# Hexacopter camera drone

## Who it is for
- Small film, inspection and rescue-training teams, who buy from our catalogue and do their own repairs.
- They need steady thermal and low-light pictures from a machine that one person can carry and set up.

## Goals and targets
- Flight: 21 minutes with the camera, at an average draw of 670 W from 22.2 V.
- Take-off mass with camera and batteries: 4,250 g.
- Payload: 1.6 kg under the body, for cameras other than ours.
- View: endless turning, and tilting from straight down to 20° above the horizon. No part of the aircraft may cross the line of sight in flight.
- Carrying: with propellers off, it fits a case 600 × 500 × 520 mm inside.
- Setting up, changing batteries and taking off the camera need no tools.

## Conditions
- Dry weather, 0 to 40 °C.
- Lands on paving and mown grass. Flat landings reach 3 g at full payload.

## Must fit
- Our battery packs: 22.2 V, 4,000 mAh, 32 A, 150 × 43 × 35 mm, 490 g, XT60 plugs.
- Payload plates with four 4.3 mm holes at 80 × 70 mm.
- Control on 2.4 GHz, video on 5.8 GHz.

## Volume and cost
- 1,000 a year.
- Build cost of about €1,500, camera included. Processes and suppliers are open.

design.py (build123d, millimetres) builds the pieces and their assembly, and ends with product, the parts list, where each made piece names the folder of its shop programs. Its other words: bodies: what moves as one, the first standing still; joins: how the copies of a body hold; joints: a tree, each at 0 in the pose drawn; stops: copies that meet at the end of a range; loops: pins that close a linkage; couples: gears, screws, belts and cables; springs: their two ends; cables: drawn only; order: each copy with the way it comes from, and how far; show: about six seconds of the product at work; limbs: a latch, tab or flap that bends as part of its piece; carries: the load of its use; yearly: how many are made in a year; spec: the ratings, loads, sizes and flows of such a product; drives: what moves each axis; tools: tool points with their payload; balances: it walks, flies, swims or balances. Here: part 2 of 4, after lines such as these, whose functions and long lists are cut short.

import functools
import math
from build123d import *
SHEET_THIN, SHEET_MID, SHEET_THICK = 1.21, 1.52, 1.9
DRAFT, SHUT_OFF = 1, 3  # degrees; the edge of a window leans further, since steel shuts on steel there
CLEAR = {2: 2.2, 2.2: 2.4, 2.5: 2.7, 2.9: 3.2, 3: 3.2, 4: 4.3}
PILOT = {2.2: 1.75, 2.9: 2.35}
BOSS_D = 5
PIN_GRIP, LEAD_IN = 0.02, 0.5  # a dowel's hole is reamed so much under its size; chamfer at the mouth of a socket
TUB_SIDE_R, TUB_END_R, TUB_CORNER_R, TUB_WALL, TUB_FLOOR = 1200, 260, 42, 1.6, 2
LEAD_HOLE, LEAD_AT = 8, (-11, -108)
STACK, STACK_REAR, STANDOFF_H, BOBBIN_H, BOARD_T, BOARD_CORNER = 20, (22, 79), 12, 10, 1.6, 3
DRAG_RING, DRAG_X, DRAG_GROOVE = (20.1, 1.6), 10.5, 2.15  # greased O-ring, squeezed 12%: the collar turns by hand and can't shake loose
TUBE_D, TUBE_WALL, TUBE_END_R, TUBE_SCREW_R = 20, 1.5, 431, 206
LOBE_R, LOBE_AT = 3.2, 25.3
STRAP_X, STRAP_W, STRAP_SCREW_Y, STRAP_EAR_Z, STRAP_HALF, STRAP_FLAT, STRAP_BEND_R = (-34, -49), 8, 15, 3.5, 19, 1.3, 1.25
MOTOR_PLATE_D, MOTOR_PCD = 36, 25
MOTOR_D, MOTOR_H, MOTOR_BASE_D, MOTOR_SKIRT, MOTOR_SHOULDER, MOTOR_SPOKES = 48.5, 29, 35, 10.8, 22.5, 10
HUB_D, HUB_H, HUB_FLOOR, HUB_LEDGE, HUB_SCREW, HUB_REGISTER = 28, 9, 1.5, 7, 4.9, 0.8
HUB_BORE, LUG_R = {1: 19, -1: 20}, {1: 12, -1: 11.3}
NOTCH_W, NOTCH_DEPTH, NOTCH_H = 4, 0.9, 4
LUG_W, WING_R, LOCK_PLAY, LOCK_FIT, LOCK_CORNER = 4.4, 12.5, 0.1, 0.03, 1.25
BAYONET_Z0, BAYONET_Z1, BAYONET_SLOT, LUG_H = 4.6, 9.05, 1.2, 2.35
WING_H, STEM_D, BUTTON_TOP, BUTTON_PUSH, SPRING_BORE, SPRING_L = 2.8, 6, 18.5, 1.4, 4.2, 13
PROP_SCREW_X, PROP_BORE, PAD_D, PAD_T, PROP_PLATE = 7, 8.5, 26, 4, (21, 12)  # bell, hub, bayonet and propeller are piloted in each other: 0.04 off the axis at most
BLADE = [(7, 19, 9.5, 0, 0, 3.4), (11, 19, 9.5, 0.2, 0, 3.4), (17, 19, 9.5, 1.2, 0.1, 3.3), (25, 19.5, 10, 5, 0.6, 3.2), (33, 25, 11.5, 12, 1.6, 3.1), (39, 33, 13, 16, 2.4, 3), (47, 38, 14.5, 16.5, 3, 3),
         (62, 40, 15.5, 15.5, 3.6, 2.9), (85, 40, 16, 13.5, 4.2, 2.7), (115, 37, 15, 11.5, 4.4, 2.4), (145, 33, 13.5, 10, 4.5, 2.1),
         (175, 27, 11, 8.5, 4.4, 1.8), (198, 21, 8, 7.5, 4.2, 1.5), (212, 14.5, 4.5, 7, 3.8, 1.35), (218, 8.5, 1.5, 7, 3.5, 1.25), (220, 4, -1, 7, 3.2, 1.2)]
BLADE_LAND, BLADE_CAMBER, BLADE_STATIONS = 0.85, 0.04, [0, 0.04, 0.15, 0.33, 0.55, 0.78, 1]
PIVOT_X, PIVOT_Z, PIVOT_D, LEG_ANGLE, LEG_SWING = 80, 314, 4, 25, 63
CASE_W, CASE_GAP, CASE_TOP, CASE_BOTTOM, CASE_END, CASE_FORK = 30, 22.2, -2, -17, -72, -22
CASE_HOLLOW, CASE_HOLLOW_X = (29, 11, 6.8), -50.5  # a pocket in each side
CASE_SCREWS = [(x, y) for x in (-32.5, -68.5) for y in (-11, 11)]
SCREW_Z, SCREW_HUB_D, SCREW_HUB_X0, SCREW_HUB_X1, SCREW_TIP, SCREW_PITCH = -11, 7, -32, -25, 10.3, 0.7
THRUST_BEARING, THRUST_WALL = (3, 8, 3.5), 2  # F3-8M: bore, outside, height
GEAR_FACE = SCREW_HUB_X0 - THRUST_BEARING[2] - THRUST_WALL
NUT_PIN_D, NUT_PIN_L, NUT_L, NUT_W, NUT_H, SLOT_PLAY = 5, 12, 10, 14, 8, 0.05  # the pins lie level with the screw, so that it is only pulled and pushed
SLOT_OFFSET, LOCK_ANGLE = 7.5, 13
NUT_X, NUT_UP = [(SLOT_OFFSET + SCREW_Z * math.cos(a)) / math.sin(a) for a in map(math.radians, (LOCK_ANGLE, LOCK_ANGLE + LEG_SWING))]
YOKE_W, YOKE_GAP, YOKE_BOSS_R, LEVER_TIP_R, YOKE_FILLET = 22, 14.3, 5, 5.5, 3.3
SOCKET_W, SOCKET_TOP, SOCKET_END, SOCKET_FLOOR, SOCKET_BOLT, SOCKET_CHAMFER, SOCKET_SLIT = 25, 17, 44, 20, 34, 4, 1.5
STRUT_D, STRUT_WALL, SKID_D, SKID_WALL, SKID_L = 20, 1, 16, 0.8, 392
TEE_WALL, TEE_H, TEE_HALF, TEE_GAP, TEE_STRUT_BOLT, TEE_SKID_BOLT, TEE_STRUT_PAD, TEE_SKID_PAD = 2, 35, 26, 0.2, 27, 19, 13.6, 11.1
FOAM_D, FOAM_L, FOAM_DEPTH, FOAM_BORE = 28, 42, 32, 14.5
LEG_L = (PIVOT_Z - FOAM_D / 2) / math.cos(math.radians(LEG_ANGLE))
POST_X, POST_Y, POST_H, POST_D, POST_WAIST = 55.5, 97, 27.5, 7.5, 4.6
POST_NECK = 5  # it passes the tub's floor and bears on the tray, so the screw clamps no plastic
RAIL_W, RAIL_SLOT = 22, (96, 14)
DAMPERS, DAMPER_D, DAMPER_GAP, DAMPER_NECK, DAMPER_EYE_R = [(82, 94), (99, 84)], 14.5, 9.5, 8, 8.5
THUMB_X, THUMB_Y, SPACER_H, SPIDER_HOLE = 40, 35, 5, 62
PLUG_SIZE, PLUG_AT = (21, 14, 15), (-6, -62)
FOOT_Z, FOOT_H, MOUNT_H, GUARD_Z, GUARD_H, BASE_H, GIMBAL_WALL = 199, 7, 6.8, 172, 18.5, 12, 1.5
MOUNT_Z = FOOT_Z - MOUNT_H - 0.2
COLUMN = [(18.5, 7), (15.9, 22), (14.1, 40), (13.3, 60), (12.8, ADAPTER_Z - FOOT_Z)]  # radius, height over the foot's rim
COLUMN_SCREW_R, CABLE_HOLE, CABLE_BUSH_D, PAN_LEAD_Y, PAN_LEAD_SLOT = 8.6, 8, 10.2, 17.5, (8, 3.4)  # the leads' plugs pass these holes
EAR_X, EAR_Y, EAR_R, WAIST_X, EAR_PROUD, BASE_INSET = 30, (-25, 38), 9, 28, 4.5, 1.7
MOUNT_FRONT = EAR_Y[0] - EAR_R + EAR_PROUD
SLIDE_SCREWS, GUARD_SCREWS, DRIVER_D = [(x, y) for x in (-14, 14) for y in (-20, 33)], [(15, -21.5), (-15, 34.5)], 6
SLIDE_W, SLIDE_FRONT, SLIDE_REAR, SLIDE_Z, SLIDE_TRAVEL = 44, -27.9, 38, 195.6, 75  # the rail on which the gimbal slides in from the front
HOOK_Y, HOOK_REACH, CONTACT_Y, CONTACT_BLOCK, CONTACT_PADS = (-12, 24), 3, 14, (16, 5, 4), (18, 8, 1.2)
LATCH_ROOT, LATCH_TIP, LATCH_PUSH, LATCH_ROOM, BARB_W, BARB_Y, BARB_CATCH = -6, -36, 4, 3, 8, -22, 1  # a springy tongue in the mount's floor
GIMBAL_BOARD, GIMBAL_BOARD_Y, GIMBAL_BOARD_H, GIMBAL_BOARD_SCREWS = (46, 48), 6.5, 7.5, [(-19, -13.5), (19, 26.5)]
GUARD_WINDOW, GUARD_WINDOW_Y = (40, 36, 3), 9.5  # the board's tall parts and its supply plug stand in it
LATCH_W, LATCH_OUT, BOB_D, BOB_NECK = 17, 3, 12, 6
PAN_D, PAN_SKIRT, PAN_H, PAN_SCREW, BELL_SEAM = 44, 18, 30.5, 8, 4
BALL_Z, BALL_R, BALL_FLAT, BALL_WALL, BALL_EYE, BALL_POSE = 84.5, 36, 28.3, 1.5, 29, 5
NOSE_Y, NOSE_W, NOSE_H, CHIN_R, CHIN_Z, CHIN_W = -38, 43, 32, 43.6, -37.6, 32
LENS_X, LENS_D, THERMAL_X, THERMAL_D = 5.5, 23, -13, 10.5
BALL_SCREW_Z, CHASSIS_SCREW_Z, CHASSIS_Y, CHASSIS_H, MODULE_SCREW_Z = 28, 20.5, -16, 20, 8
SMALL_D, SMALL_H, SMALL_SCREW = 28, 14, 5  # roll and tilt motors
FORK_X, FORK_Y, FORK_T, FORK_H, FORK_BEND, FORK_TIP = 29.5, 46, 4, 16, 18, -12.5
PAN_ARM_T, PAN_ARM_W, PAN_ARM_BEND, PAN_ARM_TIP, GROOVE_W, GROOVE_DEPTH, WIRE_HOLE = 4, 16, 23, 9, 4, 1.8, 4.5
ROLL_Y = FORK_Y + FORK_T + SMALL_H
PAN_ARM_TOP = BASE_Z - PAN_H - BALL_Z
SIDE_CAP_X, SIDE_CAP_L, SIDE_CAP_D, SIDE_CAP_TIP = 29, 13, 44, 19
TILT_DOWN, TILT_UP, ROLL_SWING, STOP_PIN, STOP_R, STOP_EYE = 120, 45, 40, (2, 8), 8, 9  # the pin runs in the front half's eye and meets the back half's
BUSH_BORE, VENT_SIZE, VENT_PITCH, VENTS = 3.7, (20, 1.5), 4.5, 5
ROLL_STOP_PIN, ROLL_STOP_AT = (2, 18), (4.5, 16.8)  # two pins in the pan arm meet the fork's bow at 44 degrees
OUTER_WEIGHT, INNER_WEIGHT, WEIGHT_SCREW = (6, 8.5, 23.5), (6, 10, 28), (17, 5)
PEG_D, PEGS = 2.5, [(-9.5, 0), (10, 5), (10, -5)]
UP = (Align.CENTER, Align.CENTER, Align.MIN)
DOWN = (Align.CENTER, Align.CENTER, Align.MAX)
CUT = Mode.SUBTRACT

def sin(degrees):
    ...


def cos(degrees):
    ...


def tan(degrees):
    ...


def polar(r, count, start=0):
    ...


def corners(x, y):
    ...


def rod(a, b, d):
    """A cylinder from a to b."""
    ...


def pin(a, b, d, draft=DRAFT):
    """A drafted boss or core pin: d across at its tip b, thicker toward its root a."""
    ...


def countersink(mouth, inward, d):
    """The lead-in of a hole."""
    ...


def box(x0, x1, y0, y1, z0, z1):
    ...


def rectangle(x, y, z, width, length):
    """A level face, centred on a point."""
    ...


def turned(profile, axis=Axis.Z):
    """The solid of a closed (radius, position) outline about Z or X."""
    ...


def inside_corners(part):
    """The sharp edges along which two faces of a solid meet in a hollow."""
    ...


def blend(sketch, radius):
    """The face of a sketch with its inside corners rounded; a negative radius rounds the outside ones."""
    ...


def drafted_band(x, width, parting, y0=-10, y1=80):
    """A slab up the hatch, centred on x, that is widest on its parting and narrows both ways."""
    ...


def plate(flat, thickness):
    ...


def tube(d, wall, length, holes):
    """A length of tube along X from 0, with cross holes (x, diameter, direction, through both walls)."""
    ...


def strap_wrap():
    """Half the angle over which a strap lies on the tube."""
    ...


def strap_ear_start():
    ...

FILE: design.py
def make_strap(pinned=False):
    wrap, ear = strap_wrap(), strap_ear_start()
    with BuildPart() as strap:
        with BuildSketch(Plane.YZ):
            with BuildLine():
                for lift in (0, SHEET_THIN):
                    r = TUBE_D / 2 + lift
                    arc = CenterArc((0, 0), r, 90, -wrap)
                    flat = PolarLine(arc @ 1, STRAP_FLAT, -wrap)
                    TangentArc(flat @ 1, (ear, STRAP_EAR_Z + lift), tangent=flat % 1)
                    Line((ear, STRAP_EAR_Z + lift), (STRAP_HALF, STRAP_EAR_Z + lift))
                Line((STRAP_HALF, STRAP_EAR_Z), (STRAP_HALF, STRAP_EAR_Z + SHEET_THIN))
                Line((0, TUBE_D / 2), (0, TUBE_D / 2 + SHEET_THIN))
            make_face()
            mirror(about=Plane.YZ)
        extrude(amount=STRAP_W / 2, both=True)
        with BuildSketch():
            SlotOverall(2 * STRAP_HALF - 0.2, STRAP_W + 0.02, rotation=90)
        extrude(amount=TUBE_D, mode=Mode.INTERSECT)
        with Locations((0, -STRAP_SCREW_Y), (0, STRAP_SCREW_Y)):
            Cylinder(CLEAR[3] / 2, TUBE_D, align=UP, mode=CUT)
        if pinned:
            Cylinder(CLEAR[2.2] / 2, TUBE_D, align=UP, mode=CUT)
    return strap.part


def make_pinned_strap():
    return make_strap(pinned=True)


def motor_plate_flat():
    with BuildSketch() as outline:
        Circle(MOTOR_PLATE_D / 2)
        for angle in (45, -45):
            SlotCenterToCenter(2 * LOBE_AT, 2 * LOBE_R, rotation=angle)
    with BuildSketch() as flat:
        add(blend(outline.sketch, 3))
        Circle(5, mode=CUT)
        with Locations(*polar(MOTOR_PCD / 2, 4)):
            Circle(CLEAR[3] / 2, mode=CUT)
        with Locations(*polar(LOBE_AT, 4, 45)):
            Circle(CLEAR[2.5] / 2, mode=CUT)
    return flat.sketch


def make_motor_plate():
    return plate(motor_plate_flat(), SHEET_MID)


def hub_screws(hand):
    return [(HUB_SCREW, -hand * HUB_SCREW), (-HUB_SCREW, hand * HUB_SCREW)]


def hub_gate(hand):
    """The opening in the hub's top, through which the bayonet's lugs enter."""
    with BuildSketch() as gate:
        Circle(HUB_BORE[hand] / 2)
        RectangleRounded(LUG_W + 2 * LOCK_PLAY, 2 * (LUG_R[hand] + 2 * LOCK_PLAY), LOCK_CORNER)
    return gate.sketch.face()


def hub_race(hand):
    """The pocket under the hub's ledge: a quarter turn for the lugs, and a slot for the button's wings."""
    side, reach = LUG_W / 2 + LOCK_PLAY / 2, LUG_R[hand] + 0.3
    with BuildSketch() as quarters:
        Circle(reach)
        with Locations((side, -side)):
            Rectangle(HUB_D, HUB_D, align=(Align.MIN, Align.MAX), mode=CUT)
        with Locations((-side, side)):
            Rectangle(HUB_D, HUB_D, align=(Align.MAX, Align.MIN), mode=CUT)
        Rectangle(2 * side, 2 * (WING_R + 0.15))
    race = blend(quarters.sketch, -LOCK_CORNER)
    return race if hand > 0 else race.mirror(Plane.XZ)


def make_lock_hub(hand=1):
    """hand 1 turns anticlockwise seen from above; drive torque seats the lugs at the end of their race."""
    with BuildPart() as hub:
        Cylinder((HUB_D - LOCK_FIT) / 2, HUB_H, align=UP)
        with Locations((0, 0, HUB_FLOOR)):
            Cylinder(HUB_BORE[hand] / 2, HUB_H, align=UP, mode=CUT)
        chamfer(hub.faces().sort_by(Axis.Z)[-1].inner_wires()[0].edges(), LEAD_IN)
        add(Solid.extrude(hub_gate(hand).moved(Pos(0, 0, HUB_LEDGE)), (0, 0, HUB_H)), mode=CUT)
        add(Solid.extrude(hub_race(hand), (0, 0, HUB_LEDGE)), mode=CUT)
        with BuildSketch(Plane.XY.offset(HUB_H - NOTCH_H)):  # finger notches
            with Locations(*polar(HUB_D / 2 - NOTCH_DEPTH + NOTCH_W / 2, 6)):
                Circle(NOTCH_W / 2)
        extrude(amount=NOTCH_H, mode=CUT)
        with Locations(*hub_screws(hand)):
            Cylinder(CLEAR[2.5] / 2, 2 * HUB_FLOOR, mode=CUT)
    return hub.part


def make_lock_hub_cw():
    return make_lock_hub(-1)


def bayonet_outline(hand):
    """A disc with two lugs; the reliefs at their roots clear the hub's corners."""
    r, side = (HUB_BORE[hand] - LOCK_FIT) / 2, LUG_W / 2 + LOCK_CORNER
    with BuildSketch() as plan:
        Circle(r)
        for i, j in corners(1, 1):
            SlotCenterPoint((i * (r + 1), j * side), (i * (r - 0.4), j * side), 2 * LOCK_CORNER, mode=CUT)
        RectangleRounded(2 * LUG_R[hand], LUG_W, LOCK_CORNER + 0.05)
    return plan.sketch.face()


BAYONET_H, SPIGOT_D, SPIGOT_H = BAYONET_Z1 - BAYONET_Z0, PROP_BORE - 0.02, PAD_T - 0.3


def make_bayonet(hand=1):
    with BuildPart() as bayonet:
        add(Solid.extrude(bayonet_outline(hand), (0, 0, BAYONET_H)))
        with BuildSketch(Plane.XY.offset(LUG_H)):
            Circle(HUB_D / 2)
            Circle((HUB_BORE[hand] - LOCK_FIT) / 2, mode=CUT)
        extrude(amount=HUB_H, mode=CUT)
        with Locations((0, 0, BAYONET_H)):  # the propeller's pilot
            Cylinder(SPIGOT_D / 2, SPIGOT_H, align=UP)
        chamfer(bayonet.edges().sort_by(Axis.Z)[-1], 0.4)
        Box(LUG_W + LOCK_PLAY, HUB_D, BAYONET_SLOT, align=UP, mode=CUT)  # the button's wings snap into this slot
        Cylinder(STEM_D / 2 + 0.15, HUB_H * 2, mode=CUT)
        with Locations((-PROP_SCREW_X, 0), (PROP_SCREW_X, 0)):
            Cylinder(2.5 / 2, HUB_H * 2, mode=CUT)
    return bayonet.part


def make_bayonet_cw():
    return make_bayonet(-1)


def propeller_plate_flat():
    """Spreads the two screws' load over the propeller's pad."""
    with BuildSketch() as flat:
        SlotOverall(*PROP_PLATE)
        Circle(STEM_D / 2 + 0.3, mode=CUT)
        with Locations((-PROP_SCREW_X, 0), (PROP_SCREW_X, 0)):
            Circle(CLEAR[2.5] / 2, mode=CUT)
    return flat.sketch


def make_propeller_plate():
    return plate(propeller_plate_flat(), SHEET_THICK)


BUTTON_Z = BAYONET_Z0 + BAYONET_SLOT - WING_H


def button_outline():
    with BuildSketch() as plan:
        Circle(STEM_D / 2)
        RectangleRounded(LUG_W, 2 * WING_R, LOCK_CORNER + 0.05)
    return blend(plan.sketch, 2.9)


def make_lock_button():
    with BuildPart() as button:
        add(Solid.extrude(button_outline(), (0, 0, WING_H)))
        Cylinder(STEM_D / 2, BUTTON_TOP - BUTTON_Z, align=UP)
        chamfer(button.edges().sort_by(Axis.Z)[-1], 0.4)
        Cylinder(SPRING_BORE / 2, SPRING_L - BUTTON_Z, align=UP, mode=CUT)
    return button.part


SPRING_D, SPRING_WIRE, SPRING_FREE = 3.8, 0.5, 17  # 4.4 N at rest, 6 N to free the propeller


def make_lock_spring():
    with BuildPart() as spring:
        Cylinder(SPRING_D / 2, SPRING_L, align=UP)
        Cylinder(SPRING_D / 2 - SPRING_WIRE, SPRING_L, align=UP, mode=CUT)
    return spring.part


def blade_point(row, s, side, hand):
    """A point of a blade section: s runs from the leading edge (0) to the trailing edge (1); side is 1 above, -1 below, 0 the mean line."""
    r, chord, lead, angle, height, thick = row
    arch = 4 * BLADE_CAMBER * chord * min(angle / 10, 1) * s * (1 - s)
    swell = 2.6 * math.sqrt(s) * (1 - s) if side else 0
    half = (BLADE_LAND + (thick - BLADE_LAND) * swell) / 2
    return Vector(r, hand * (lead - s * chord * cos(angle)), height - s * chord * sin(angle) + arch + side * half)


def blade_curve(points):
    return Edge.make_spline(points, parameters=[math.sqrt(s) for s in BLADE_STATIONS])


def blade(hand):
    sections = []
    for row in BLADE:
        upper, lower = ([blade_point(row, s, side, hand) for s in BLADE_STATIONS] for side in (1, -1))
        skins = [blade_curve(upper), blade_curve(lower)]
        sections.append(Wire([skins[0], Edge.make_line(upper[-1], lower[-1]), skins[1], Edge.make_line(lower[0], upper[0])]))
    return Solid.make_loft(sections)


@functools.cache
def make_propeller(hand=1, bored=True):
    with BuildPart() as propeller:
        add(turned([(0, -PAD_T / 2), (PAD_D / 2 - 0.6, -PAD_T / 2), (PAD_D / 2, -1.2), (PAD_D / 2, 1.2), (PAD_D / 2 - 0.6, PAD_T / 2), (0, PAD_T / 2)]))
        one = blade(hand)
        add([one, one.rotate(Axis.Z, 180)])
        if bored:
            Cylinder(PROP_BORE / 2, 2 * PAD_T, mode=CUT)
        with Locations((-PROP_SCREW_X, 0), (PROP_SCREW_X, 0)):
            Cylinder(CLEAR[2.5] / 2, 2 * PAD_T, mode=CUT)
    return propeller.part


def make_propeller_cw():
    return make_propeller(-1)


# ======== Leg; the actuator's pieces lie along X, the yoke along -Z
CASE_CORNER = (-9, CASE_TOP)


def case_outline():
    """The actuator case from the front: a long body under the tub, and a cheek beside it that carries the pivot."""
    with BuildSketch() as side:
        Polygon((CASE_END, CASE_BOTTOM), (-3, CASE_BOTTOM), (8, -14.7), (10.8, -12), (10.8, -8), (1.5, 11.5), (-6.5, 9), CASE_CORNER, (CASE_END, CASE_TOP), align=None)
        fillet(side.vertices().filter_by(lambda v: v.Y > CASE_TOP + 1 or v.X > 0), 2)
        fillet(side.vertices().sort_by_distance(CASE_CORNER)[0], 1.25)
    return side.sketch.face()


def case_pocket():
    """The open room for gear motor, thrust bearing and screw hub, with the two walls that take the screw's thrust."""
    with BuildSketch() as room:
        with Locations((GEAR_FACE, 0)):
            Rectangle(24.1, 12.1, align=(Align.MAX, Align.CENTER))
            RectangleRounded(30, 9, 1.7, align=(Align.MAX, Align.CENTER))
        with Locations((GEAR_FACE - 12.05, 0)), Locations(*corners(10.9, 4.9)):  # reliefs for the gear motor's corners
            Circle(1.7)
        with Locations((GEAR_FACE + THRUST_WALL, 0)):
            RectangleRounded(SCREW_HUB_X1 - GEAR_FACE - THRUST_WALL + 0.1, 12.1, 1.7, align=(Align.MIN, Align.CENTER))
        with Locations((GEAR_FACE - 3, 0)):
            RectangleRounded(CASE_FORK - GEAR_FACE + 6, 4.2, 1.7, align=(Align.MIN, Align.CENTER))
    return room.sketch.face()


def nut_guide():
    with BuildSketch() as slot:
        with Locations(((NUT_X + NUT_UP) / 2, SCREW_Z)):
            SlotCenterToCenter(NUT_UP - NUT_X, NUT_PIN_D + SLOT_PLAY)
    return slot.sketch.face()


def case_hollow():
    with BuildSketch() as hollow:
        with Locations((CASE_HOLLOW_X, (CASE_TOP + CASE_BOTTOM) / 2)):
            RectangleRounded(*CASE_HOLLOW[:2], 3.3)
    return hollow.sketch.face()


def make_actuator_case():
    with BuildPart() as case:
        extrude(Plane.XZ * case_outline(), CASE_W / 2, both=True)
        with BuildSketch(Plane.XY.offset(CASE_BOTTOM - 1)):
            with Locations((CASE_FORK, 0)):
                RectangleRounded(40, CASE_GAP, 2, align=(Align.MIN, Align.CENTER))
        extrude(amount=30, mode=CUT)
        with BuildSketch(Plane.XY.offset(CASE_BOTTOM)):  # the fork's lead-in
            with Locations((CASE_FORK - LEAD_IN, 0)):
                RectangleRounded(40, CASE_GAP + 2 * LEAD_IN, 2 + LEAD_IN, align=(Align.MIN, Align.CENTER))
        extrude(amount=2 * LEAD_IN, taper=45, mode=CUT)
        for i in (-1, 1):
            extrude(Plane.XZ.offset(i * CASE_W / 2) * case_hollow(), CASE_HOLLOW[2], both=True, mode=CUT)
        add(Solid.extrude(case_pocket().moved(Pos(0, 0, SCREW_Z - 5)), (0, 0, CASE_TOP - SCREW_Z + 6)), mode=CUT)
        extrude(Plane.XZ * nut_guide(), CASE_W, both=True, mode=CUT)
        add(rod((0, -CASE_W, 0), (0, CASE_W, 0), PIVOT_D - PIN_GRIP), mode=CUT)
        add(countersink((0, CASE_W / 2, 0), (0, -1, 0), PIVOT_D), mode=CUT)
        add([rod((x, y, CASE_BOTTOM - 1), (x, y, CASE_TOP + 1), 2.5) for x, y in CASE_SCREWS], mode=CUT)
    return case.part


SET_SCREW_X, SCREW_BORE, SCREW_BORE_END, SCREW_HUB_CHAMFER = SCREW_HUB_X0 + 2.3, 3.02, SCREW_HUB_X0 + 5.4, 1


def make_lead_screw():
    hub, c = SCREW_HUB_D / 2, SCREW_HUB_CHAMFER / 2
    with BuildPart() as screw:
        add(turned([(SCREW_BORE / 2, SCREW_HUB_X0), (hub - c, SCREW_HUB_X0), (hub, SCREW_HUB_X0 + c), (hub, SCREW_HUB_X1 - c), (hub - c, SCREW_HUB_X1), (2, SCREW_HUB_X1),
                    (2, SCREW_TIP - 0.5), (1.5, SCREW_TIP), (0, SCREW_TIP), (0, SCREW_BORE_END), (SCREW_BORE / 2, SCREW_BORE_END)], Axis.X))
        add(rod((SET_SCREW_X, 0, 0), (SET_SCREW_X, 0, hub + 1), 2), mode=CUT)
    return screw.part


NUT_PIN_Y = CASE_W / 2 - NUT_PIN_L


def make_lead_nut():
    with BuildPart() as nut:
        add(box(-NUT_L / 2, NUT_L / 2, -NUT_W / 2, NUT_W / 2, SCREW_Z - NUT_H / 2, SCREW_Z + NUT_H / 2))
        add(rod((-NUT_L, 0, SCREW_Z), (NUT_L, 0, SCREW_Z), 4), mode=CUT)
        for i in (-1, 1):  # the pins are pressed to these holes' floors
            add([rod((0, i * NUT_PIN_Y, SCREW_Z), (0, i * NUT_W, SCREW_Z), NUT_PIN_D - PIN_GRIP), countersink((0, i * NUT_W / 2, SCREW_Z), (0, -i, 0), NUT_PIN_D)], mode=CUT)
    return nut.part


LEVER_ANGLE = LOCK_ANGLE - LEG_ANGLE  # the slot's slope in the yoke
LEVER_R0, LEVER_R1 = math.sqrt(SCREW_Z ** 2 - SLOT_OFFSET ** 2) - 0.2, math.sqrt(NUT_X ** 2 + SCREW_Z ** 2 - SLOT_OFFSET ** 2) + 0.2


def lever_spot(r):
    """The point of the slot's middle line that lies r from its nearest to the pivot."""
    return (SLOT_OFFSET * sin(LEVER_ANGLE) - r * cos(LEVER_ANGLE), -SLOT_OFFSET * cos(LEVER_ANGLE) - r * sin(LEVER_ANGLE))


def yoke_outline():
    half = SOCKET_W / 2
    with BuildSketch() as side:
        Circle(YOKE_BOSS_R)
        link(lever_spot(0), lever_spot(LEVER_R1), 2 * LEVER_TIP_R)
        tip, corner = Vector(lever_spot(LEVER_R1)), Vector(-half, -SOCKET_TOP)
        heel = tip + (corner - tip).normalized().rotate(Axis.Z, -math.degrees(math.acos(LEVER_TIP_R / (corner - tip).length))) * LEVER_TIP_R
        Polygon((0, 0), tip, heel, corner, (half - 3, -SOCKET_TOP), (YOKE_BOSS_R * cos(20), YOKE_BOSS_R * sin(20)), align=None)
        with Locations((0, -SOCKET_TOP)):
            Rectangle(SOCKET_W, SOCKET_END - SOCKET_TOP, align=(Align.CENTER, Align.MAX))
    return blend(side.sketch, YOKE_FILLET)


def yoke_slot():
    with BuildSketch() as slot:
        SlotCenterPoint(lever_spot((LEVER_R0 + LEVER_R1) / 2), lever_spot(LEVER_R1), NUT_PIN_D + SLOT_PLAY)
    return slot.sketch.face()


def socket_section():
    with BuildSketch() as section:
        Rectangle(SOCKET_W, SOCKET_W)
        chamfer(section.vertices(), SOCKET_CHAMFER)
    return section.sketch.face()


def make_leg_yoke():
    with BuildPart() as yoke:
        extrude(Plane.XZ * yoke_outline(), YOKE_W / 2, both=True)
        add(box(-SOCKET_W, SOCKET_W, -SOCKET_W, SOCKET_W, -SOCKET_END - 1, -SOCKET_TOP), mode=CUT)
        add(Solid.extrude(socket_section().moved(Pos(0, 0, -SOCKET_END)), (0, 0, SOCKET_END - SOCKET_TOP)))
        add(box(-SOCKET_W, SOCKET_W, -YOKE_GAP / 2, YOKE_GAP / 2, -SOCKET_TOP, SOCKET_TOP), mode=CUT)
        add(rod((0, 0, -SOCKET_FLOOR), (0, 0, -SOCKET_END), STRUT_D + 0.05), mode=CUT)
        chamfer(yoke.faces().sort_by(Axis.Z)[0].inner_wires()[0].edges(), LEAD_IN)
        add(box(-SOCKET_W, SOCKET_W, -SOCKET_SLIT / 2, SOCKET_SLIT / 2, -SOCKET_END, -SOCKET_FLOOR - 6), mode=CUT)
        extrude(Plane.XZ * yoke_slot(), YOKE_W, both=True, mode=CUT)
        add(rod((0, -YOKE_W, 0), (0, YOKE_W, 0), PIVOT_D + 0.03), mode=CUT)
        add(rod((0, -SOCKET_W, -SOCKET_BOLT), (0, SOCKET_W, -SOCKET_BOLT), CLEAR[3]), mode=CUT)
    return yoke.part


STRUT_L = LEG_L - SOCKET_FLOOR - SKID_D / 2 - 2.5
STRUT_HOLES = [(SOCKET_BOLT - SOCKET_FLOOR, CLEAR[3], (0, 1, 0), True), (LEG_L - SOCKET_FLOOR - TEE_STRUT_BOLT, CLEAR[3], (0, 0, 1), True)]
SKID_HOLES = [(SKID_L / 2 + i * TEE_SKID_BOLT, CLEAR[3], (0, 0, 1), True) for i in (-1, 1)]


def make_strut():
    return tube(STRUT_D, STRUT_WALL, STRUT_L, STRUT_HOLES)


def make_skid():
    return tube(SKID_D, SKID_WALL, SKID_L, SKID_HOLES)


TEE_BOLTS = [(0, TEE_STRUT_BOLT, TEE_STRUT_PAD), (-TEE_SKID_BOLT, 0, TEE_SKID_PAD), (TEE_SKID_BOLT, 0, TEE_SKID_PAD)]


def tee_tubes(grow=0.0, past=1.0):
    """The room of strut (up Y) and skid (along X) in a T-fitting."""
    return [rod((0, SKID_D / 2 + 2.5 - grow, 0), (0, TEE_H + past, 0), STRUT_D + 2 * grow), rod((-TEE_HALF - past, 0, 0), (TEE_HALF + past, 0, 0), SKID_D + 2 * grow)]


@functools.cache
def make_tee_half():
    strut, skid = STRUT_D / 2 + TEE_WALL, SKID_D / 2 + TEE_WALL
    with BuildPart() as tee:
        add(rod((-TEE_HALF, 0, 0), (TEE_HALF, 0, 0), 2 * skid))
        add(turned([(0, 0), (skid - 1.5, 0), (strut, 9.5), (strut, TEE_H - 3), (strut + 0.5, TEE_H - 2.5), (strut + 0.5, TEE_H), (0, TEE_H)]).rotate(Axis.X, -90))
        with BuildSketch():  # gussets
            Polygon((-TEE_HALF + 1, skid - 1), (TEE_HALF - 1, skid - 1), (strut - 1, TEE_H - 5), (1 - strut, TEE_H - 5), align=None)
        extrude(amount=2.2)
        add([pin((x, y, 4), (x, y, pad), 7) for x, y, pad in TEE_BOLTS])
        split(bisect_by=Plane.XY.offset(TEE_GAP))
        add(tee_tubes(), mode=CUT)
        add([rod((x, y, 0), (x, y, pad + 1), CLEAR[3]) for x, y, pad in TEE_BOLTS], mode=CUT)
    return tee.part


@functools.cache
def make_foam_end():
    r = FOAM_D / 2
    with BuildPart() as foam:
        Cylinder(r, FOAM_L, align=UP)
        fillet(foam.edges().sort_by(Axis.Z)[-1], 7)
        fillet(foam.edges().sort_by(Axis.Z)[0], 3)
        Cylinder(FOAM_BORE / 2, FOAM_DEPTH, align=UP, mode=CUT)
    return foam.part


# ======== Payload frame
POST_FOOT, POST_THREAD, POST_TOP = 4, 6, POST_H + TUB_FLOOR


def make_frame_post():
    r = POST_D / 2
    with BuildPart() as post:
        with BuildSketch(Plane.XZ):
            with BuildLine():
                Polyline((r, POST_FOOT), (r, 0), (0, 0), (0, POST_TOP), (POST_NECK / 2 - 0.3, POST_TOP), (POST_NECK / 2, POST_TOP - 0.3), (POST_NECK / 2, POST_H), (r, POST_H), (r, POST_H - POST_FOOT))
                ThreePointArc((r, POST_H - POST_FOOT), (POST_WAIST / 2, POST_H / 2), (r, POST_FOOT))
            make_face()
        revolve(axis=Axis.Z)
        add([rod((0, 0, 0), (0, 0, POST_THREAD), 3), rod((0, 0, POST_TOP), (0, 0, POST_TOP - POST_THREAD), 3)], mode=CUT)
        add([rod((0, 0, 0), (0, 0, POST_THREAD + 2), 2.5), rod((0, 0, POST_TOP), (0, 0, POST_TOP - POST_THREAD - 2), 2.5)], mode=CUT)
    return post.part


def link(a, b, width):
    SlotCenterPoint((Vector(a) + Vector(b)) / 2, b, width)


def rail_flat():
    """The rear rail; the front one is the same, turned round."""
    with BuildSketch() as outline:
        with Locations((0, POST_Y)):
            SlotCenterToCenter(2 * (DAMPERS[0][0] - 4), RAIL_W)
        for i in (-1, 1):
            link(*[(i * x, y) for x, y in DAMPERS], 2 * DAMPER_EYE_R)
    with BuildSketch() as flat:
        add(blend(outline.sketch, 4))
        with Locations((0, POST_Y)):
            SlotOverall(*RAIL_SLOT, mode=CUT)
        for i in (-1, 1):
            with Locations((i * POST_X, POST_Y)):
                Circle(CLEAR[3] / 2, mode=CUT)
            with Locations((i * (POST_X + 12.5), POST_Y)):
                SlotOverall(12, 9, mode=CUT)
            with Locations(*[(i * x, y) for x, y in DAMPERS]):
                Circle(DAMPER_NECK / 2, mode=CUT)
    return flat.sketch


def make_frame_rail():
    return plate(rail_flat(), SHEET_THICK)


def damper_spots():
    return [spot for x, y in DAMPERS for spot in corners(x, y)]


def spider_flat():
    mid = (Vector(DAMPERS[0]) + Vector(DAMPERS[1])) / 2
    with BuildSketch() as outline:
        RectangleRounded(2 * THUMB_X + 14, 2 * THUMB_Y + 14, 7)
        for i, j in corners(1, 1):
            link((i * THUMB_X, j * THUMB_Y), (i * (mid.X - 4), j * (mid.Y - 5)), 22)
            link(*[(i * x, j * y) for x, y in DAMPERS], 2 * DAMPER_EYE_R)
    with BuildSketch() as flat:
        add(blend(outline.sketch, 5))
        Circle(SPIDER_HOLE / 2, mode=CUT)
        for i, j in corners(1, 1):
            SlotCenterPoint((i * 65, j * 61), (i * 78, j * 75), 9, mode=CUT)
        with Locations(*damper_spots()):
            Circle(DAMPER_NECK / 2, mode=CUT)
        with Locations(*corners(THUMB_X, THUMB_Y)):
            Circle(CLEAR[4] / 2, mode=CUT)
    return flat.sketch


def make_spider():
    return plate(spider_flat(), SHEET_THICK)


PLUG_SCREWS = [(PLUG_AT[0] + i * 7, PLUG_AT[1]) for i in (-1, 1)]


def adapter_flat():
    with BuildSketch() as outline:
        Circle(24)
        for i in (-1, 1):
            link((-THUMB_X, -i * THUMB_Y), (THUMB_X, i * THUMB_Y), 16)
        with Locations((PLUG_AT[0], PLUG_AT[1] - PLUG_SIZE[1] / 2)):
            Rectangle(PLUG_SIZE[0], -PLUG_AT[1], align=(Align.CENTER, Align.MIN))
    with BuildSketch() as flat:
        add(blend(outline.sketch, 1))
        Circle(CABLE_BUSH_D / 2 + 0.2, mode=CUT)
        with Locations(*corners(THUMB_X, THUMB_Y)):
            Circle(CLEAR[4] / 2, mode=CUT)
        with Locations(*polar(COLUMN_SCREW_R, 3, 90)):
            Circle(CLEAR[2.9] / 2, mode=CUT)
        with Locations(*PLUG_SCREWS):
            Circle(CLEAR[2] / 2, mode=CUT)
    return flat.sketch


def make_adapter_plate():
    return plate(adapter_flat(), SHEET_THICK)


# ======== Gimbal
def ear_spots():
    return [(i * EAR_X, y) for i in (-1, 1) for y in EAR_Y]

def eared(inset, z0, z1):
    """The four-eared outline of the gimbal's housings, drawn from its parting at z0 toward z1 with draft."""
    with BuildSketch() as plan:
        with Locations((0, sum(EAR_Y) / 2)):
            Rectangle(2 * (WAIST_X - inset), EAR_Y[1] - EAR_Y[0] + 2 * (EAR_R - EAR_PROUD - inset))
        with Locations(*ear_spots()):
            Circle(EAR_R - inset)
    face = blend(plan.sketch, 4 + inset).moved(Pos(0, 0, z0))
    return Solid.extrude_taper(face if z1 > z0 else -face, (0, 0, z1 - z0), DRAFT)


def column(inset=0.0):
    with BuildPart() as solid:
        with BuildSketch(Plane.XZ):
            with BuildLine():
                flank = Spline(*[(r - inset, z - inset * (z > 70)) for r, z in COLUMN])
                Polyline(flank @ 1, (0, (flank @ 1).Y), (0, 2), ((flank @ 0).X + 0.3, 2), flank @ 0)
            make_face()
        revolve(axis=Axis.Z)
    return solid.part


def latch_block(z0, z1):
    with BuildSketch(Plane.XY.offset(z0)) as plan:
        with Locations((0, MOUNT_FRONT + 1)):
            Rectangle(LATCH_W, LATCH_OUT + 1, align=(Align.CENTER, Align.MAX))
    face = plan.sketch.face()
    return Solid.extrude_taper(face if z1 > z0 else -face, (0, 0, z1 - z0), DRAFT)


@functools.cache
def make_adapter_post():
    """The tapered post with its foot, under which the gimbal's rail is screwed."""
    w, top = GIMBAL_WALL + 0.3, COLUMN[-1][1]
    with BuildPart() as post:
        add([eared(0, 0, FOOT_H), column()])
        add([eared(w, -1, FOOT_H - w), column(w)], mode=CUT)
        fillet(inside_corners(post.part), w / 2)
        add(latch_block(0, FOOT_H - 0.3))
        add([pin((x, y, FOOT_H - 1), (x, y, SLIDE_Z + SHEET_MID - FOOT_Z), BOSS_D) for x, y in SLIDE_SCREWS])
        add([pin((x, y, -3), (x, y, 4.5), PILOT[2.2] - 0.05, 0.5) for x, y in SLIDE_SCREWS], mode=CUT)
        add([pin((x, y, top - 1), (x, y, top - 9), 6.8) for x, y in polar(COLUMN_SCREW_R, 3, 90)])
        add([pin((x, y, top + 1), (x, y, top - 9.5), PILOT[2.9] - 0.05, 0.5) for x, y in polar(COLUMN_SCREW_R, 3, 90)], mode=CUT)
        add(pin((0, 0, top - 0.5), (0, 0, top + SHEET_THICK + 0.5), CABLE_BUSH_D))  # keeps the cable off the plate's edge
        add(rod((0, 0, top - 4), (0, 0, top + 4), CABLE_HOLE), mode=CUT)
    return post.part


def floor_holes(spots, d):
    return [rod((x, y, -1), (x, y, GIMBAL_WALL + 0.5), d) for x, y in spots]


def hook(i, inner, outer, longer, z0, z1, draft=DRAFT):
    """A drafted bar along one edge of the rail; inner and outer count from that edge."""
    face = rectangle(i * (SLIDE_W + inner + outer) / 2, sum(HOOK_Y) / 2, z0, outer - inner, HOOK_Y[1] - HOOK_Y[0] + 2 * longer)
    return Solid.extrude_taper(face, (0, 0, z1 - z0), draft)


def hook_windows():
    return [hook(i, -HOOK_REACH - 0.5, 0.6, 1, -1, SLIDE_Z + SHEET_MID + 0.03 - MOUNT_Z, SHUT_OFF) for i in (-1, 1)]


def latch_gap():
    face = rectangle(0, (LATCH_ROOT + LATCH_TIP) / 2 - 1, -1, LATCH_W + 2.2, LATCH_ROOT - LATCH_TIP + 2)
    return Solid.extrude_taper(face, (0, 0, MOUNT_H + 2), -SHUT_OFF)


def rail_mouth():
    """The opening in the mount's back, where the rail enters."""
    return Solid.extrude_taper(rectangle(0, EAR_Y[1] + EAR_R, GIMBAL_WALL, SLIDE_W + 1.2, 2 * EAR_R + 6), (0, 0, MOUNT_H), -SHUT_OFF)


def gimbal_rail_flat():
    with BuildSketch() as flat:
        with Locations((0, SLIDE_FRONT)):
            Rectangle(SLIDE_W, SLIDE_REAR - SLIDE_FRONT, align=(Align.CENTER, Align.MIN))
        chamfer(flat.vertices().group_by(Axis.Y)[0], 4)
        fillet(flat.vertices().group_by(Axis.Y)[-1], 3)
        with Locations((0, BARB_Y - 0.15)):
            RectangleRounded(BARB_W + 2, 8, 0.5, align=(Align.CENTER, Align.MIN), mode=CUT)
        with Locations((0, CONTACT_Y)):
            RectangleRounded(CONTACT_BLOCK[0] + 0.2, CONTACT_BLOCK[1] + 0.2, 0.5, mode=CUT)
        with Locations((0, -1)):
            RectangleRounded(32, 18, 5, mode=CUT)
        with Locations((0, 27)):
            RectangleRounded(19, 14, 5, mode=CUT)
        with Locations(*SLIDE_SCREWS):
            Circle(CLEAR[2.2] / 2, mode=CUT)
    return flat.sketch


def make_gimbal_rail():
    return plate(gimbal_rail_flat(), SHEET_MID)


def pan_plate_flat():
    """Spreads the pan motor's screws over the base's floor."""
    with BuildSketch() as flat:
        RectangleRounded(2 * PAN_SCREW + 6, 2 * PAN_SCREW + 6, 3)
        Circle(6.8, mode=CUT)
        with Locations(*corners(PAN_SCREW, PAN_SCREW)):
            Circle(CLEAR[2] / 2, mode=CUT)
    return flat.sketch


def make_pan_plate():
    return plate(pan_plate_flat(), SHEET_THIN)


@functools.cache
def make_gimbal_mount():
    """It hangs on the rail by two hooks; the tongue's barb springs up into the rail's window, and its tip is pressed down to free it."""
    w, under = GIMBAL_WALL, SLIDE_Z - MOUNT_Z
    with BuildPart() as mount:
        add(eared(0, MOUNT_H, 0))
        add(eared(w, MOUNT_H + 1, w), mode=CUT)
        add([hook(i, 0.3 - HOOK_REACH, 0.5 + w, 0, w - 0.5, MOUNT_H) for i in (-1, 1)])
        fillet(inside_corners(mount.part), w / 2)
        add(rail_mouth(), mode=CUT)
        add(hook_windows(), mode=CUT)
        add(latch_gap(), mode=CUT)
        with BuildSketch():
            with Locations((0, LATCH_ROOT + 1)):
                Rectangle(LATCH_W, LATCH_ROOT + 1 - LATCH_TIP, align=(Align.CENTER, Align.MAX))
        extrude(amount=w)
        with BuildSketch(Plane.XY.offset(w)):
            with Locations((0, MOUNT_FRONT - LATCH_OUT / 2)):
                Rectangle(LATCH_W, LATCH_OUT)
        extrude(amount=MOUNT_H - w - 0.3, taper=DRAFT)
        with BuildSketch(Plane.YZ):
            Polygon((BARB_Y, w), (BARB_Y + 5, w), (BARB_Y + 4.9, under - 0.4), (BARB_Y + 1, under + BARB_CATCH), (BARB_Y + 0.05, under + BARB_CATCH), align=None)
        add(extrude(amount=BARB_W, both=True, mode=Mode.PRIVATE) & drafted_band(0, BARB_W, 0, BARB_Y - 1))
        add(floor_holes(ear_spots(), BOB_NECK) + floor_holes(GUARD_SCREWS, DRIVER_D), mode=CUT)
        with BuildSketch():
            with Locations((0, CONTACT_Y)):
                SlotOverall(CABLE_HOLE + 3, 4)
        extrude(amount=w, mode=CUT)
    return mount.part


def guard_notch():
    """Room for the latch's tip."""
    face = rectangle(0, MOUNT_FRONT, GUARD_H - LATCH_ROOM, LATCH_W + 4, 8)
    return Solid.extrude_taper(face, (0, 0, LATCH_ROOM + 1), -SHUT_OFF)


@functools.cache
def make_damper_guard():
    w = GIMBAL_WALL
    with BuildPart() as guard:
        add(eared(0, GUARD_H, 0))
        add(eared(w, GUARD_H + 1, w), mode=CUT)
        fillet(inside_corners(guard.part), w / 2)
        add(guard_notch(), mode=CUT)
        add(floor_holes(ear_spots(), BOB_NECK) + floor_holes(GUARD_SCREWS, CLEAR[2.2]), mode=CUT)
        with BuildSketch():
            with Locations((0, GUARD_WINDOW_Y)):
                RectangleRounded(*GUARD_WINDOW)
        extrude(amount=w, mode=CUT)
    return guard.part


def pan_skirt_room():
    return pin((0, 0, -PAN_SKIRT - 1), (0, 0, 0), PAN_D - 2 * GIMBAL_WALL - 0.4)


@functools.cache
def make_gimbal_base():
    w = GIMBAL_WALL
    with BuildPart() as base:
        add([eared(BASE_INSET, BASE_H, 0), pin((0, 0, 0), (0, 0, -PAN_SKIRT), PAN_D, 0.6)])
        add([eared(BASE_INSET + w, BASE_H + 1, w), pan_skirt_room()], mode=CUT)
        fillet(inside_corners(base.part), w / 2)
        for spots, height in ((GUARD_SCREWS, BASE_H), (GIMBAL_BOARD_SCREWS, GIMBAL_BOARD_H)):
            add([pin((x, y, 1), (x, y, height), BOSS_D) for x, y in spots])
            add([pin((x, y, height + 1), (x, y, max(height - 8, 0.6)), PILOT[2.2] - 0.05, 0.5) for x, y in spots], mode=CUT)
        add(floor_holes(corners(PAN_SCREW, PAN_SCREW), CLEAR[2]) + floor_holes([(0, 0)], 8), mode=CUT)
        with BuildSketch():
            with Locations((0, PAN_LEAD_Y)):
                RectangleRounded(*PAN_LEAD_SLOT, 0.6)
        extrude(amount=w, mode=CUT)
    return base.part


def pan_arm_outline(sunk=0.0):
    """From the side, x backward and y up from the ball's centre; sunk gives the floor of the wire groove."""
    top, back = PAN_ARM_TOP, ROLL_Y + PAN_ARM_T
    with BuildSketch() as side:
        Polygon((-PAN_ARM_TIP, top - sunk), (-PAN_ARM_TIP, top - PAN_ARM_T), (ROLL_Y, top - PAN_ARM_T), (ROLL_Y, -PAN_ARM_TIP), (back - sunk, -PAN_ARM_TIP), (back - sunk, top - sunk), align=None)
        fillet(side.vertices().sort_by_distance((back, top))[0], PAN_ARM_BEND + PAN_ARM_T - sunk)
        fillet(side.vertices().sort_by_distance((ROLL_Y, top - PAN_ARM_T))[0], PAN_ARM_BEND)
    return side.sketch.face()


def roll_stops():
    return [(i * ROLL_STOP_AT[0], ROLL_STOP_AT[1]) for i in (-1, 1)]


def make_pan_arm():
    with BuildPart() as arm:
        extrude(Plane.YZ * pan_arm_outline(), PAN_ARM_W / 2, both=True)
        add(box(-GROOVE_W / 2, GROOVE_W / 2, -50, 100, -50, 100), mode=CUT)
        extrude(Plane.YZ * pan_arm_outline(GROOVE_DEPTH), GROOVE_W / 2, both=True)
        for a, b in corners(SMALL_SCREW, SMALL_SCREW):
            add([rod((a, b, PAN_ARM_TOP + 1), (a, b, PAN_ARM_TOP - 5), CLEAR[2]), rod((a, ROLL_Y - 1, b), (a, ROLL_Y + 5, b), CLEAR[2])], mode=CUT)
        add(rod((0, ROLL_Y - 1, 0), (0, ROLL_Y + 5, 0), WIRE_HOLE), mode=CUT)
        add([rod((x, ROLL_Y - 1, z), (x, ROLL_Y + 5, z), ROLL_STOP_PIN[0] - PIN_GRIP) for x, z in roll_stops()], mode=CUT)
    return arm.part


def fork_outline(sunk=0.0):
    x, y = FORK_X + FORK_T - sunk, FORK_Y + FORK_T - sunk
    with BuildSketch() as plan:
        Polygon((FORK_X, FORK_TIP), (x, FORK_TIP), (x, y), (-x, y), (-x, FORK_TIP), (-FORK_X, FORK_TIP), (-FORK_X, FORK_Y), (FORK_X, FORK_Y), align=None)
        fillet(plan.vertices().group_by(Axis.Y)[-1], FORK_BEND + FORK_T - sunk)
        fillet(plan.vertices().filter_by(lambda v: abs(v.Y - FORK_Y) < 0.01), FORK_BEND)
    return plan.sketch.face()


TILT_BEARING, TILT_SEAT = (3, 7, 3), 7.02  # 683: bore, outside, width
STOP_AT = (-STOP_R * cos((TILT_DOWN - TILT_UP) / 2), -STOP_R * sin((TILT_DOWN - TILT_UP) / 2))


def make_roll_fork():
    out = FORK_X + FORK_T
    with BuildPart() as fork:
        extrude(fork_outline(), FORK_H / 2, both=True)
        add(box(-50, 50, -50, 100, -GROOVE_W / 2, GROOVE_W / 2), mode=CUT)
        extrude(fork_outline(GROOVE_DEPTH), GROOVE_W / 2, both=True)
        for a, b in corners(SMALL_SCREW, SMALL_SCREW):
            add([rod((a, FORK_Y - 1, b), (a, FORK_Y + 5, b), CLEAR[2]), rod((FORK_X - 1, a, b), (out + 1, a, b), CLEAR[2])], mode=CUT)
        add([rod((0, FORK_Y - 1, 0), (0, FORK_Y + 5, 0), WIRE_HOLE), rod((FORK_X - 1, 0, 0), (out + 1, 0, 0), WIRE_HOLE)], mode=CUT)
        add([rod((-FORK_X + 1, 0, 0), (-out - 1, 0, 0), TILT_SEAT), countersink((-out, 0, 0), (1, 0, 0), TILT_SEAT)], mode=CUT)
        add([rod((-out - 1, y, z), (out + 1, y, z), PEG_D) for y, z in PEGS], mode=CUT)
        add(rod((-FORK_X + 1, *STOP_AT), (-out - 1, *STOP_AT), STOP_PIN[0] - PIN_GRIP), mode=CUT)
    return fork.part


def side_cap_body(inset=0.0, start=0.0):
    r0, r1, top = SIDE_CAP_D / 2 - inset * 1.4, SIDE_CAP_TIP / 2 - inset * 0.4, SIDE_CAP_L - inset
    with BuildPart() as solid:
        with BuildSketch(Plane.XZ):
            with BuildLine():
                Polyline((r1, top), (0, top), (0, start), (r0, start), (r0, 0.8))
                SagittaArc((r0, 0.8), (r1, top), -0.7)
            make_face()
        revolve(axis=Axis.Z)
    return solid.part


def fork_notch():
    half, top = FORK_H / 2 + 0.2, FORK_X + FORK_T - SIDE_CAP_X + 0.2
    foot = half + (top + 1) * tan(3)
    return Solid.extrude(Face(Wire.make_polygon([(14, -foot, -1), (14, foot, -1), (14, half, top), (14, -half, top)])), (SIDE_CAP_D, 0, 0))


@functools.cache
def make_side_cap():
    """Axis along Z, x toward the fork's bow."""
    seat = FORK_X + FORK_T - SIDE_CAP_X
    with BuildPart() as cap:
        add(side_cap_body())
        add(side_cap_body(1.4, -1), mode=CUT)
        add(fork_notch(), mode=CUT)
        add([pin((x, y, SIDE_CAP_L), (x, y, seat), 3) & side_cap_body(0.7) for x, y in PEGS])
        add([rod((x, y, seat), (x, y, seat - 3), PEG_D - 0.15) for x, y in PEGS])
    return cap.part


def ball_body(side, inset=0.0):
    """Half of the camera ball, solid: side -1 is the front with snout and chin, 1 the back."""
    def chin(y, drop, width):
        with BuildSketch(Plane.XZ.offset(-y)) as section:
            Polygon((-width / 2 + inset, drop + inset), (width / 2 - inset, drop + inset), (width / 2 + 5 - inset, -4), (-width / 2 - 5 + inset, -4), align=None)
            fillet(section.vertices().group_by(Axis.Y)[0], 8 - inset)
        return section.sketch.wire()

    def snout(y, width, height):
        with BuildSketch(Plane.XZ.offset(-y)) as section:
            SlotOverall(width - 2 * inset, height - 2 * inset)
        return section.sketch.wire()

    flat = BALL_FLAT - inset
    with BuildPart() as ball:
        Sphere(BALL_R - inset, rotation=(0, 90, 0))
        split(bisect_by=Plane.XZ, keep=Keep.TOP if side < 0 else Keep.BOTTOM)
        if side < 0:
            face = NOSE_Y + inset * 1.5
            add(Solid.make_loft([snout(-12, NOSE_W + 12, NOSE_H + 20), snout(face, NOSE_W, NOSE_H)], ruled=True))
            jaw = Solid.make_loft([chin(0, CHIN_Z, CHIN_W), chin(face + 0.6, CHIN_Z + 1.5, CHIN_W - 3)], ruled=True)
            add(jaw & rod((-BALL_R, 0, 0), (BALL_R, 0, 0), 2 * (CHIN_R - inset)))
        else:
            add(Solid.make_loft([chin(0, CHIN_Z, CHIN_W), chin(17, CHIN_Z + 11, CHIN_W - 6)], ruled=True))
        for i in (-1, 1):
            split(bisect_by=Plane((i * flat, 0, 0), z_dir=(i, side * tan(DRAFT), 0)), keep=Keep.BOTTOM)
    return ball.part


def ball_eyes(left=BALL_EYE):
    return [rod((i * (BALL_FLAT - 3), 0, 0), (i * BALL_R, 0, 0), d) for i, d in ((-1, left), (1, BALL_EYE))]


@functools.cache
def make_ball_front():
    web = CHASSIS_Y - SHEET_THIN
    with BuildPart() as front:
        add(ball_body(-1))
        add(ball_body(-1, BALL_WALL), mode=CUT)
        fillet(inside_corners(front.part), BALL_WALL / 2)
        with BuildPart(mode=Mode.PRIVATE) as bosses:
            for z, tip in [(i * z, tip) for i in (-1, 1) for z, tip in ((BALL_SCREW_Z, 0), (CHASSIS_SCREW_Z, web))]:
                add(pin((0, NOSE_Y, z), (0, tip, z), BOSS_D - 0.4, 0.6))
                add(pin((0, tip + 1, z), (0, tip - 8, z), PILOT[2.2] - 0.05, 0.5), mode=CUT)
            add(ball_body(-1, BALL_WALL / 2), mode=Mode.INTERSECT)
        add(bosses.part)
        add(ball_eyes(), mode=CUT)
        with BuildSketch(Plane.XZ.offset(-NOSE_Y)):  # sunk window
            SlotOverall(NOSE_W - 3.5, NOSE_H - 3.5)
        extrude(amount=-0.9, mode=CUT)
        add([rod((x, NOSE_Y - 1, 0), (x, NOSE_Y + 3, 0), d + 0.4) for x, d in ((LENS_X, LENS_D), (THERMAL_X, THERMAL_D))], mode=CUT)
    return front.part


def ball_wells(grow=0.0):
    return [pin((0, BALL_R, i * BALL_SCREW_Z), (0, 2 - grow, i * BALL_SCREW_Z), 4.6 + 2 * grow, 0.6) for i in (-1, 1)]


@functools.cache
def make_ball_back():
    with BuildPart() as room:
        add(ball_body(1, BALL_WALL))
        add([pin((0, BALL_R, i * BALL_SCREW_Z), (0, -1, i * BALL_SCREW_Z), 7, 0.6) for i in (-1, 1)], mode=CUT)
    with BuildPart() as back:
        add(ball_body(1))
        add(room.part, mode=CUT)
        fillet(inside_corners(back.part), BALL_WALL / 2)
        add(ball_eyes(STOP_EYE) + ball_wells(), mode=CUT)
        with BuildSketch(Plane.XZ.offset(-BALL_R)):  # vents for camera and video link
            with GridLocations(0, VENT_PITCH, 1, VENTS):
                SlotOverall(*VENT_SIZE)
        extrude(amount=8, mode=CUT)
        add([rod((0, -1, i * BALL_SCREW_Z), (0, 3, i * BALL_SCREW_Z), CLEAR[2.2]) for i in (-1, 1)], mode=CUT)
    return back.part


CHASSIS_X, CHASSIS_END, CHASSIS_EAR, STANDOFF_HOLE = FORK_X - SMALL_H, 9, (8, 2 * CHASSIS_SCREW_Z + 7), 4.2
IDLER_L, DRIVER_HOLE = 15, 4.5
CHASSIS_LEFT, CHASSIS_TAIL = -(FORK_X - IDLER_L + SHEET_THIN), WEIGHT_SCREW[0] + 4
WEIGHT_SCREWS = [(WEIGHT_SCREW[0], i * WEIGHT_SCREW[1]) for i in (-1, 1)]


def make_camera_chassis():
    """A bent bracket between tilt motor and idler; it carries the camera and the ball's front."""
    t = SHEET_THIN
    with BuildPart() as chassis:
        with BuildSketch() as plan:
            Polygon((CHASSIS_LEFT, CHASSIS_TAIL), (CHASSIS_LEFT, CHASSIS_Y - t), (CHASSIS_X, CHASSIS_Y - t), (CHASSIS_X, CHASSIS_END), (CHASSIS_X - t, CHASSIS_END),
                    (CHASSIS_X - t, CHASSIS_Y), (CHASSIS_LEFT + t, CHASSIS_Y), (CHASSIS_LEFT + t, CHASSIS_TAIL), align=None)
            fillet(plan.vertices().group_by(Axis.Y)[0], 2 * t)
            fillet(plan.vertices().filter_by(lambda v: abs(v.Y - CHASSIS_Y) < 0.01), t)
        extrude(amount=CHASSIS_H / 2, both=True)
        with BuildSketch(Plane.XZ.offset(-CHASSIS_Y)):
            SlotOverall(*CHASSIS_EAR[::-1], rotation=90)
            with Locations((0, -CHASSIS_SCREW_Z), (0, CHASSIS_SCREW_Z)):
                Circle(CLEAR[2.2] / 2, mode=CUT)
        extrude(amount=t)
        add([rod((0, 0, i * MODULE_SCREW_Z), (0, -20, i * MODULE_SCREW_Z), CLEAR[2]) for i in (-1, 1)], mode=CUT)
        add([rod((0, y, z), (20, y, z), CLEAR[2]) for y, z in corners(SMALL_SCREW, SMALL_SCREW)], mode=CUT)
        add([rod((0, y, z), (-20, y, z), DRIVER_HOLE) for y, z in corners(SMALL_SCREW, SMALL_SCREW)], mode=CUT)  # the screwdriver reaches through these
        add([rod((0, 0, 0), (20, 0, 0), WIRE_HOLE), rod((0, 0, 0), (-20, 0, 0), STANDOFF_HOLE)], mode=CUT)
        add([rod((0, y, z), (-20, y, z), CLEAR[2]) for y, z in WEIGHT_SCREWS], mode=CUT)
    return chassis.part


def weight(size, hole):
    t, y0, y1 = size
    with BuildPart() as block:
        add(box(0, t, y0, y1, -CHASSIS_H / 2, CHASSIS_H / 2))
        add([rod((-1, y, z), (t + 1, y, z), hole) for y, z in WEIGHT_SCREWS], mode=CUT)
    return block.part


def make_outer_weight():
    return weight(OUTER_WEIGHT, CLEAR[2])


def make_inner_weight():
    return weight(INNER_WEIGHT, 2)


# ======== Bought parts
SCREW_HEADS = {"ISO7380": {2.5: (4.7, 1.4, 1.5), 3: (5.7, 1.65, 2), 4: (7.6, 2.2, 2.5)}, "ISO7045": {2: (4, 1.6, 2)}, "TAPPING": {2.2: (4.2, 1.83, 2.2), 2.9: (5.5, 2.41, 2.8)}}  # head diameter, height, recess


def make_screw(kind, d, length):
    head, height, recess = SCREW_HEADS[kind][d]
    r, tip = head / 2, ((0.1 * d, 0.8 * d) if kind == "TAPPING" else (0.38 * d, 0.12 * d))
    crown = {"ISO7380": [(r, 0.15 * height), (0.85 * r, 0.55 * height), (0.55 * r, height)]}.get(kind, [(r, 0.5 * height), (0.65 * r, height)])
    with BuildPart() as screw:
        add(turned([(0, -length), (tip[0], -length), (d / 2, -length + tip[1]), (d / 2, 0), (r, 0), *crown, (0, height)]))
        with BuildSketch(Plane.XY.offset(height)):
            if kind == "ISO7380":
                RegularPolygon(recess / 2, 6, major_radius=False)
            else:
                Rectangle(recess, 0.5)
                Rectangle(0.5, recess)
        extrude(amount=-0.6 * height, mode=CUT)
    return screw.part


def make_nut(domed):
    """M3: a dome nut, or one with a nylon insert."""
    with BuildPart() as nut:
        with BuildSketch():
            RegularPolygon(2.75, 6, major_radius=False)
        extrude(amount=2.4)
        add(turned([(0, 2.4), (2.6, 2.4), (2.6, 3.6), (2.2, 4.8), (1.3, 5.7), (0, 6)] if domed else [(0, 2.4), (2.6, 2.4), (2.2, 4), (0, 4)]))
        Cylinder(1.5, 3.6 if domed else 4, align=UP, mode=CUT)
    return nut.part


def make_ring(bore, outside, height):
    with BuildPart() as ring:
        Cylinder(outside / 2, height, align=UP)
        Cylinder(bore / 2, height, align=UP, mode=CUT)
    return ring.part


def make_bearing_ring(outer):
    """One ring of the idler's ball bearing; the outer one carries the sunk shields."""
    bore, outside, width = TILT_BEARING
    with BuildPart() as ring:
        add(make_ring(4.4, outside, width) if outer else make_ring(bore, 4.3, width))
        if outer:
            with Locations((0, 0, 0), (0, 0, width)):
                Cylinder(3.05, 0.6, mode=CUT)
    return ring.part


def make_o_ring():
    with BuildPart() as ring:
        Torus(sum(DRAG_RING) / 2, DRAG_RING[1] / 2)
    return ring.part


def make_grommet():
    with BuildPart() as grommet:
        r, top = LEAD_HOLE / 2, TUB_FLOOR + 1.5
        add(turned([(1.5, -1.5), (r, -1.5), (r + 0.8, -0.5), (r + 0.8, 0), (r, 0), (r, TUB_FLOOR), (r + 1.5, TUB_FLOOR), (r + 1.5, top - 0.6), (r + 0.9, top), (1.5, top)]))
    return grommet.part


def make_dowel(d, length):
    with BuildPart() as dowel:
        Cylinder(d / 2, length, align=UP)
        chamfer(dowel.edges().filter_by(GeomType.CIRCLE), d / 10)
    return dowel.part


def make_block(size, radius=1.0):
    with BuildPart() as block:
        Box(*size, align=UP)
        fillet(block.edges().filter_by(Axis.Z), radius)
    return block.part


def make_set_screw():
    with BuildPart() as screw:
        Cylinder(1, 2.5, align=DOWN)
        with BuildSketch():
            RegularPolygon(0.45, 6, major_radius=False)
        extrude(amount=-0.8, mode=CUT)
    return screw.part


def make_thumb_nut():
    with BuildPart() as nut:
        add(turned([(2, 0), (4, 0), (4, 5.2), (8, 5.2), (8, 9.2), (2, 9.2)]))
        with Locations((0, 0, 5.2)), PolarLocations(8.2, 24):
            Cylinder(0.5, 4, align=UP, mode=CUT)
    return nut.part


def make_standoff():
    with BuildPart() as standoff:
        with BuildSketch():
            RegularPolygon(2.75, 6, major_radius=False)
            Circle(1.5, mode=CUT)
        extrude(amount=STANDOFF_H)
    return standoff.part


def make_bobbin():
    with BuildPart() as bobbin:
        add(turned([(0, -6), (1.5, -6), (1.5, 0), (3.5, 0), (3.5, BOBBIN_H), (1.5, BOBBIN_H), (1.5, BOBBIN_H - 4.5), (0, BOBBIN_H - 4.5)]))
    return bobbin.part


def make_damper(d, neck, gap, below, above, flange):
    """A hollow rubber ball between two plates, buttoned through each; z = 0 on the lower plate."""
    n, f, seat, bore = neck / 2, flange / 2, neck / 2 + 1.2, neck / 2 - 1.5
    with BuildPart() as damper:
        with BuildSketch(Plane.XZ):
            with BuildLine():
                Polyline((seat, 0), (n, 0), (n, -below), (f, -below), (f - 0.6, -below - 1.6), (bore, -below - 1.6), (bore, 1.5))
                ThreePointArc((bore, 1.5), (d / 2 - 1.6, gap / 2), (bore, gap - 1.5))
                Polyline((bore, gap - 1.5), (bore, gap + above + 1.6), (f - 0.6, gap + above + 1.6), (f, gap + above), (n, gap + above), (n, gap), (seat, gap))
                ThreePointArc((seat, gap), (d / 2, gap / 2), (seat, 0))
            make_face()
        revolve(axis=Axis.Z)
    return damper.part


def make_motor_base():
    with BuildPart() as base:
        r = MOTOR_BASE_D / 2
        add(turned([(4.5, 0), (r - 1, 0), (r, 1), (r, 9), (r - 1.5, 9), (r - 1.5, 5), (6.5, 5), (6.5, 22), (4.5, 22), (4.5, 18), (4, 18), (4, 6), (4.5, 6)]))
        with Locations(*polar(MOTOR_PCD / 2, 4)):
            Cylinder(1.5, 5, align=UP, mode=CUT)
        add(box(-r - 1, -r + 3, -3.8, 3.8, 5, 10), mode=CUT)  # the leads leave here
    return base.part


def wound_stator(bore, outside, z0, stack, teeth):
    with BuildPart() as stator:
        with BuildSketch(Plane.XY.offset(z0)):
            Circle(outside / 2)
            Circle(outside / 2 - 1, mode=CUT)
            Circle(bore / 2 + 0.12 * outside)
            Circle(bore / 2, mode=CUT)
        extrude(amount=stack)
        inner = bore / 2 + 0.08 * outside
        with Locations((0, 0, z0 + stack / 2)), PolarLocations((inner + outside / 2 - 0.6) / 2, teeth):
            Box(outside / 2 - 0.6 - inner, 5.6 * inner / teeth, stack * 1.3)
    return stator.part


def make_motor_windings():
    return wound_stator(13, 41, 12.5, 8, 18)


def make_motor_bell():
    r, seat = MOTOR_D / 2, HUB_D / 2
    with BuildPart() as bell:
        add(turned([(r - 2, MOTOR_SHOULDER), (r, MOTOR_SHOULDER), (r - 1.2, MOTOR_SHOULDER + 2.6), (seat + 0.8, MOTOR_H - 0.3), (seat + 0.8, MOTOR_H + HUB_REGISTER),
                    (seat + 0.3, MOTOR_H + HUB_REGISTER), (seat, MOTOR_H + HUB_REGISTER - 0.3), (seat, MOTOR_H), (0, MOTOR_H), (0, 1), (2.7, 1), (2.7, 1.95), (1.98, 1.95),
                    (1.98, 22.05), (2.8, 22.05), (4, 24), (10, 24), (seat - 1, MOTOR_H - 2.5)]))
        with BuildSketch(Plane.XY.offset(MOTOR_SHOULDER)):
            with PolarLocations(18.3, MOTOR_SPOKES):
                Trapezoid(9.6, 6.6, 72, rotation=90)
        extrude(amount=8, mode=CUT)
        with Locations(*[(x, y, MOTOR_H) for x, y in corners(HUB_SCREW, HUB_SCREW)]):
            Cylinder(1.25, 4.5, align=DOWN, mode=CUT)
    return bell.part


def make_motor_magnets():
    with BuildPart() as ring:
        with BuildSketch(Plane.XY.offset(MOTOR_SKIRT)):
            Circle(MOTOR_D / 2)
            Circle(MOTOR_D / 2 - 1.6, mode=CUT)
        extrude(amount=MOTOR_SHOULDER - MOTOR_SKIRT)
        with Locations((0, 0, 16.5)), PolarLocations(21.9, 24):
            Box(2, 4.4, 9)
    return ring.part
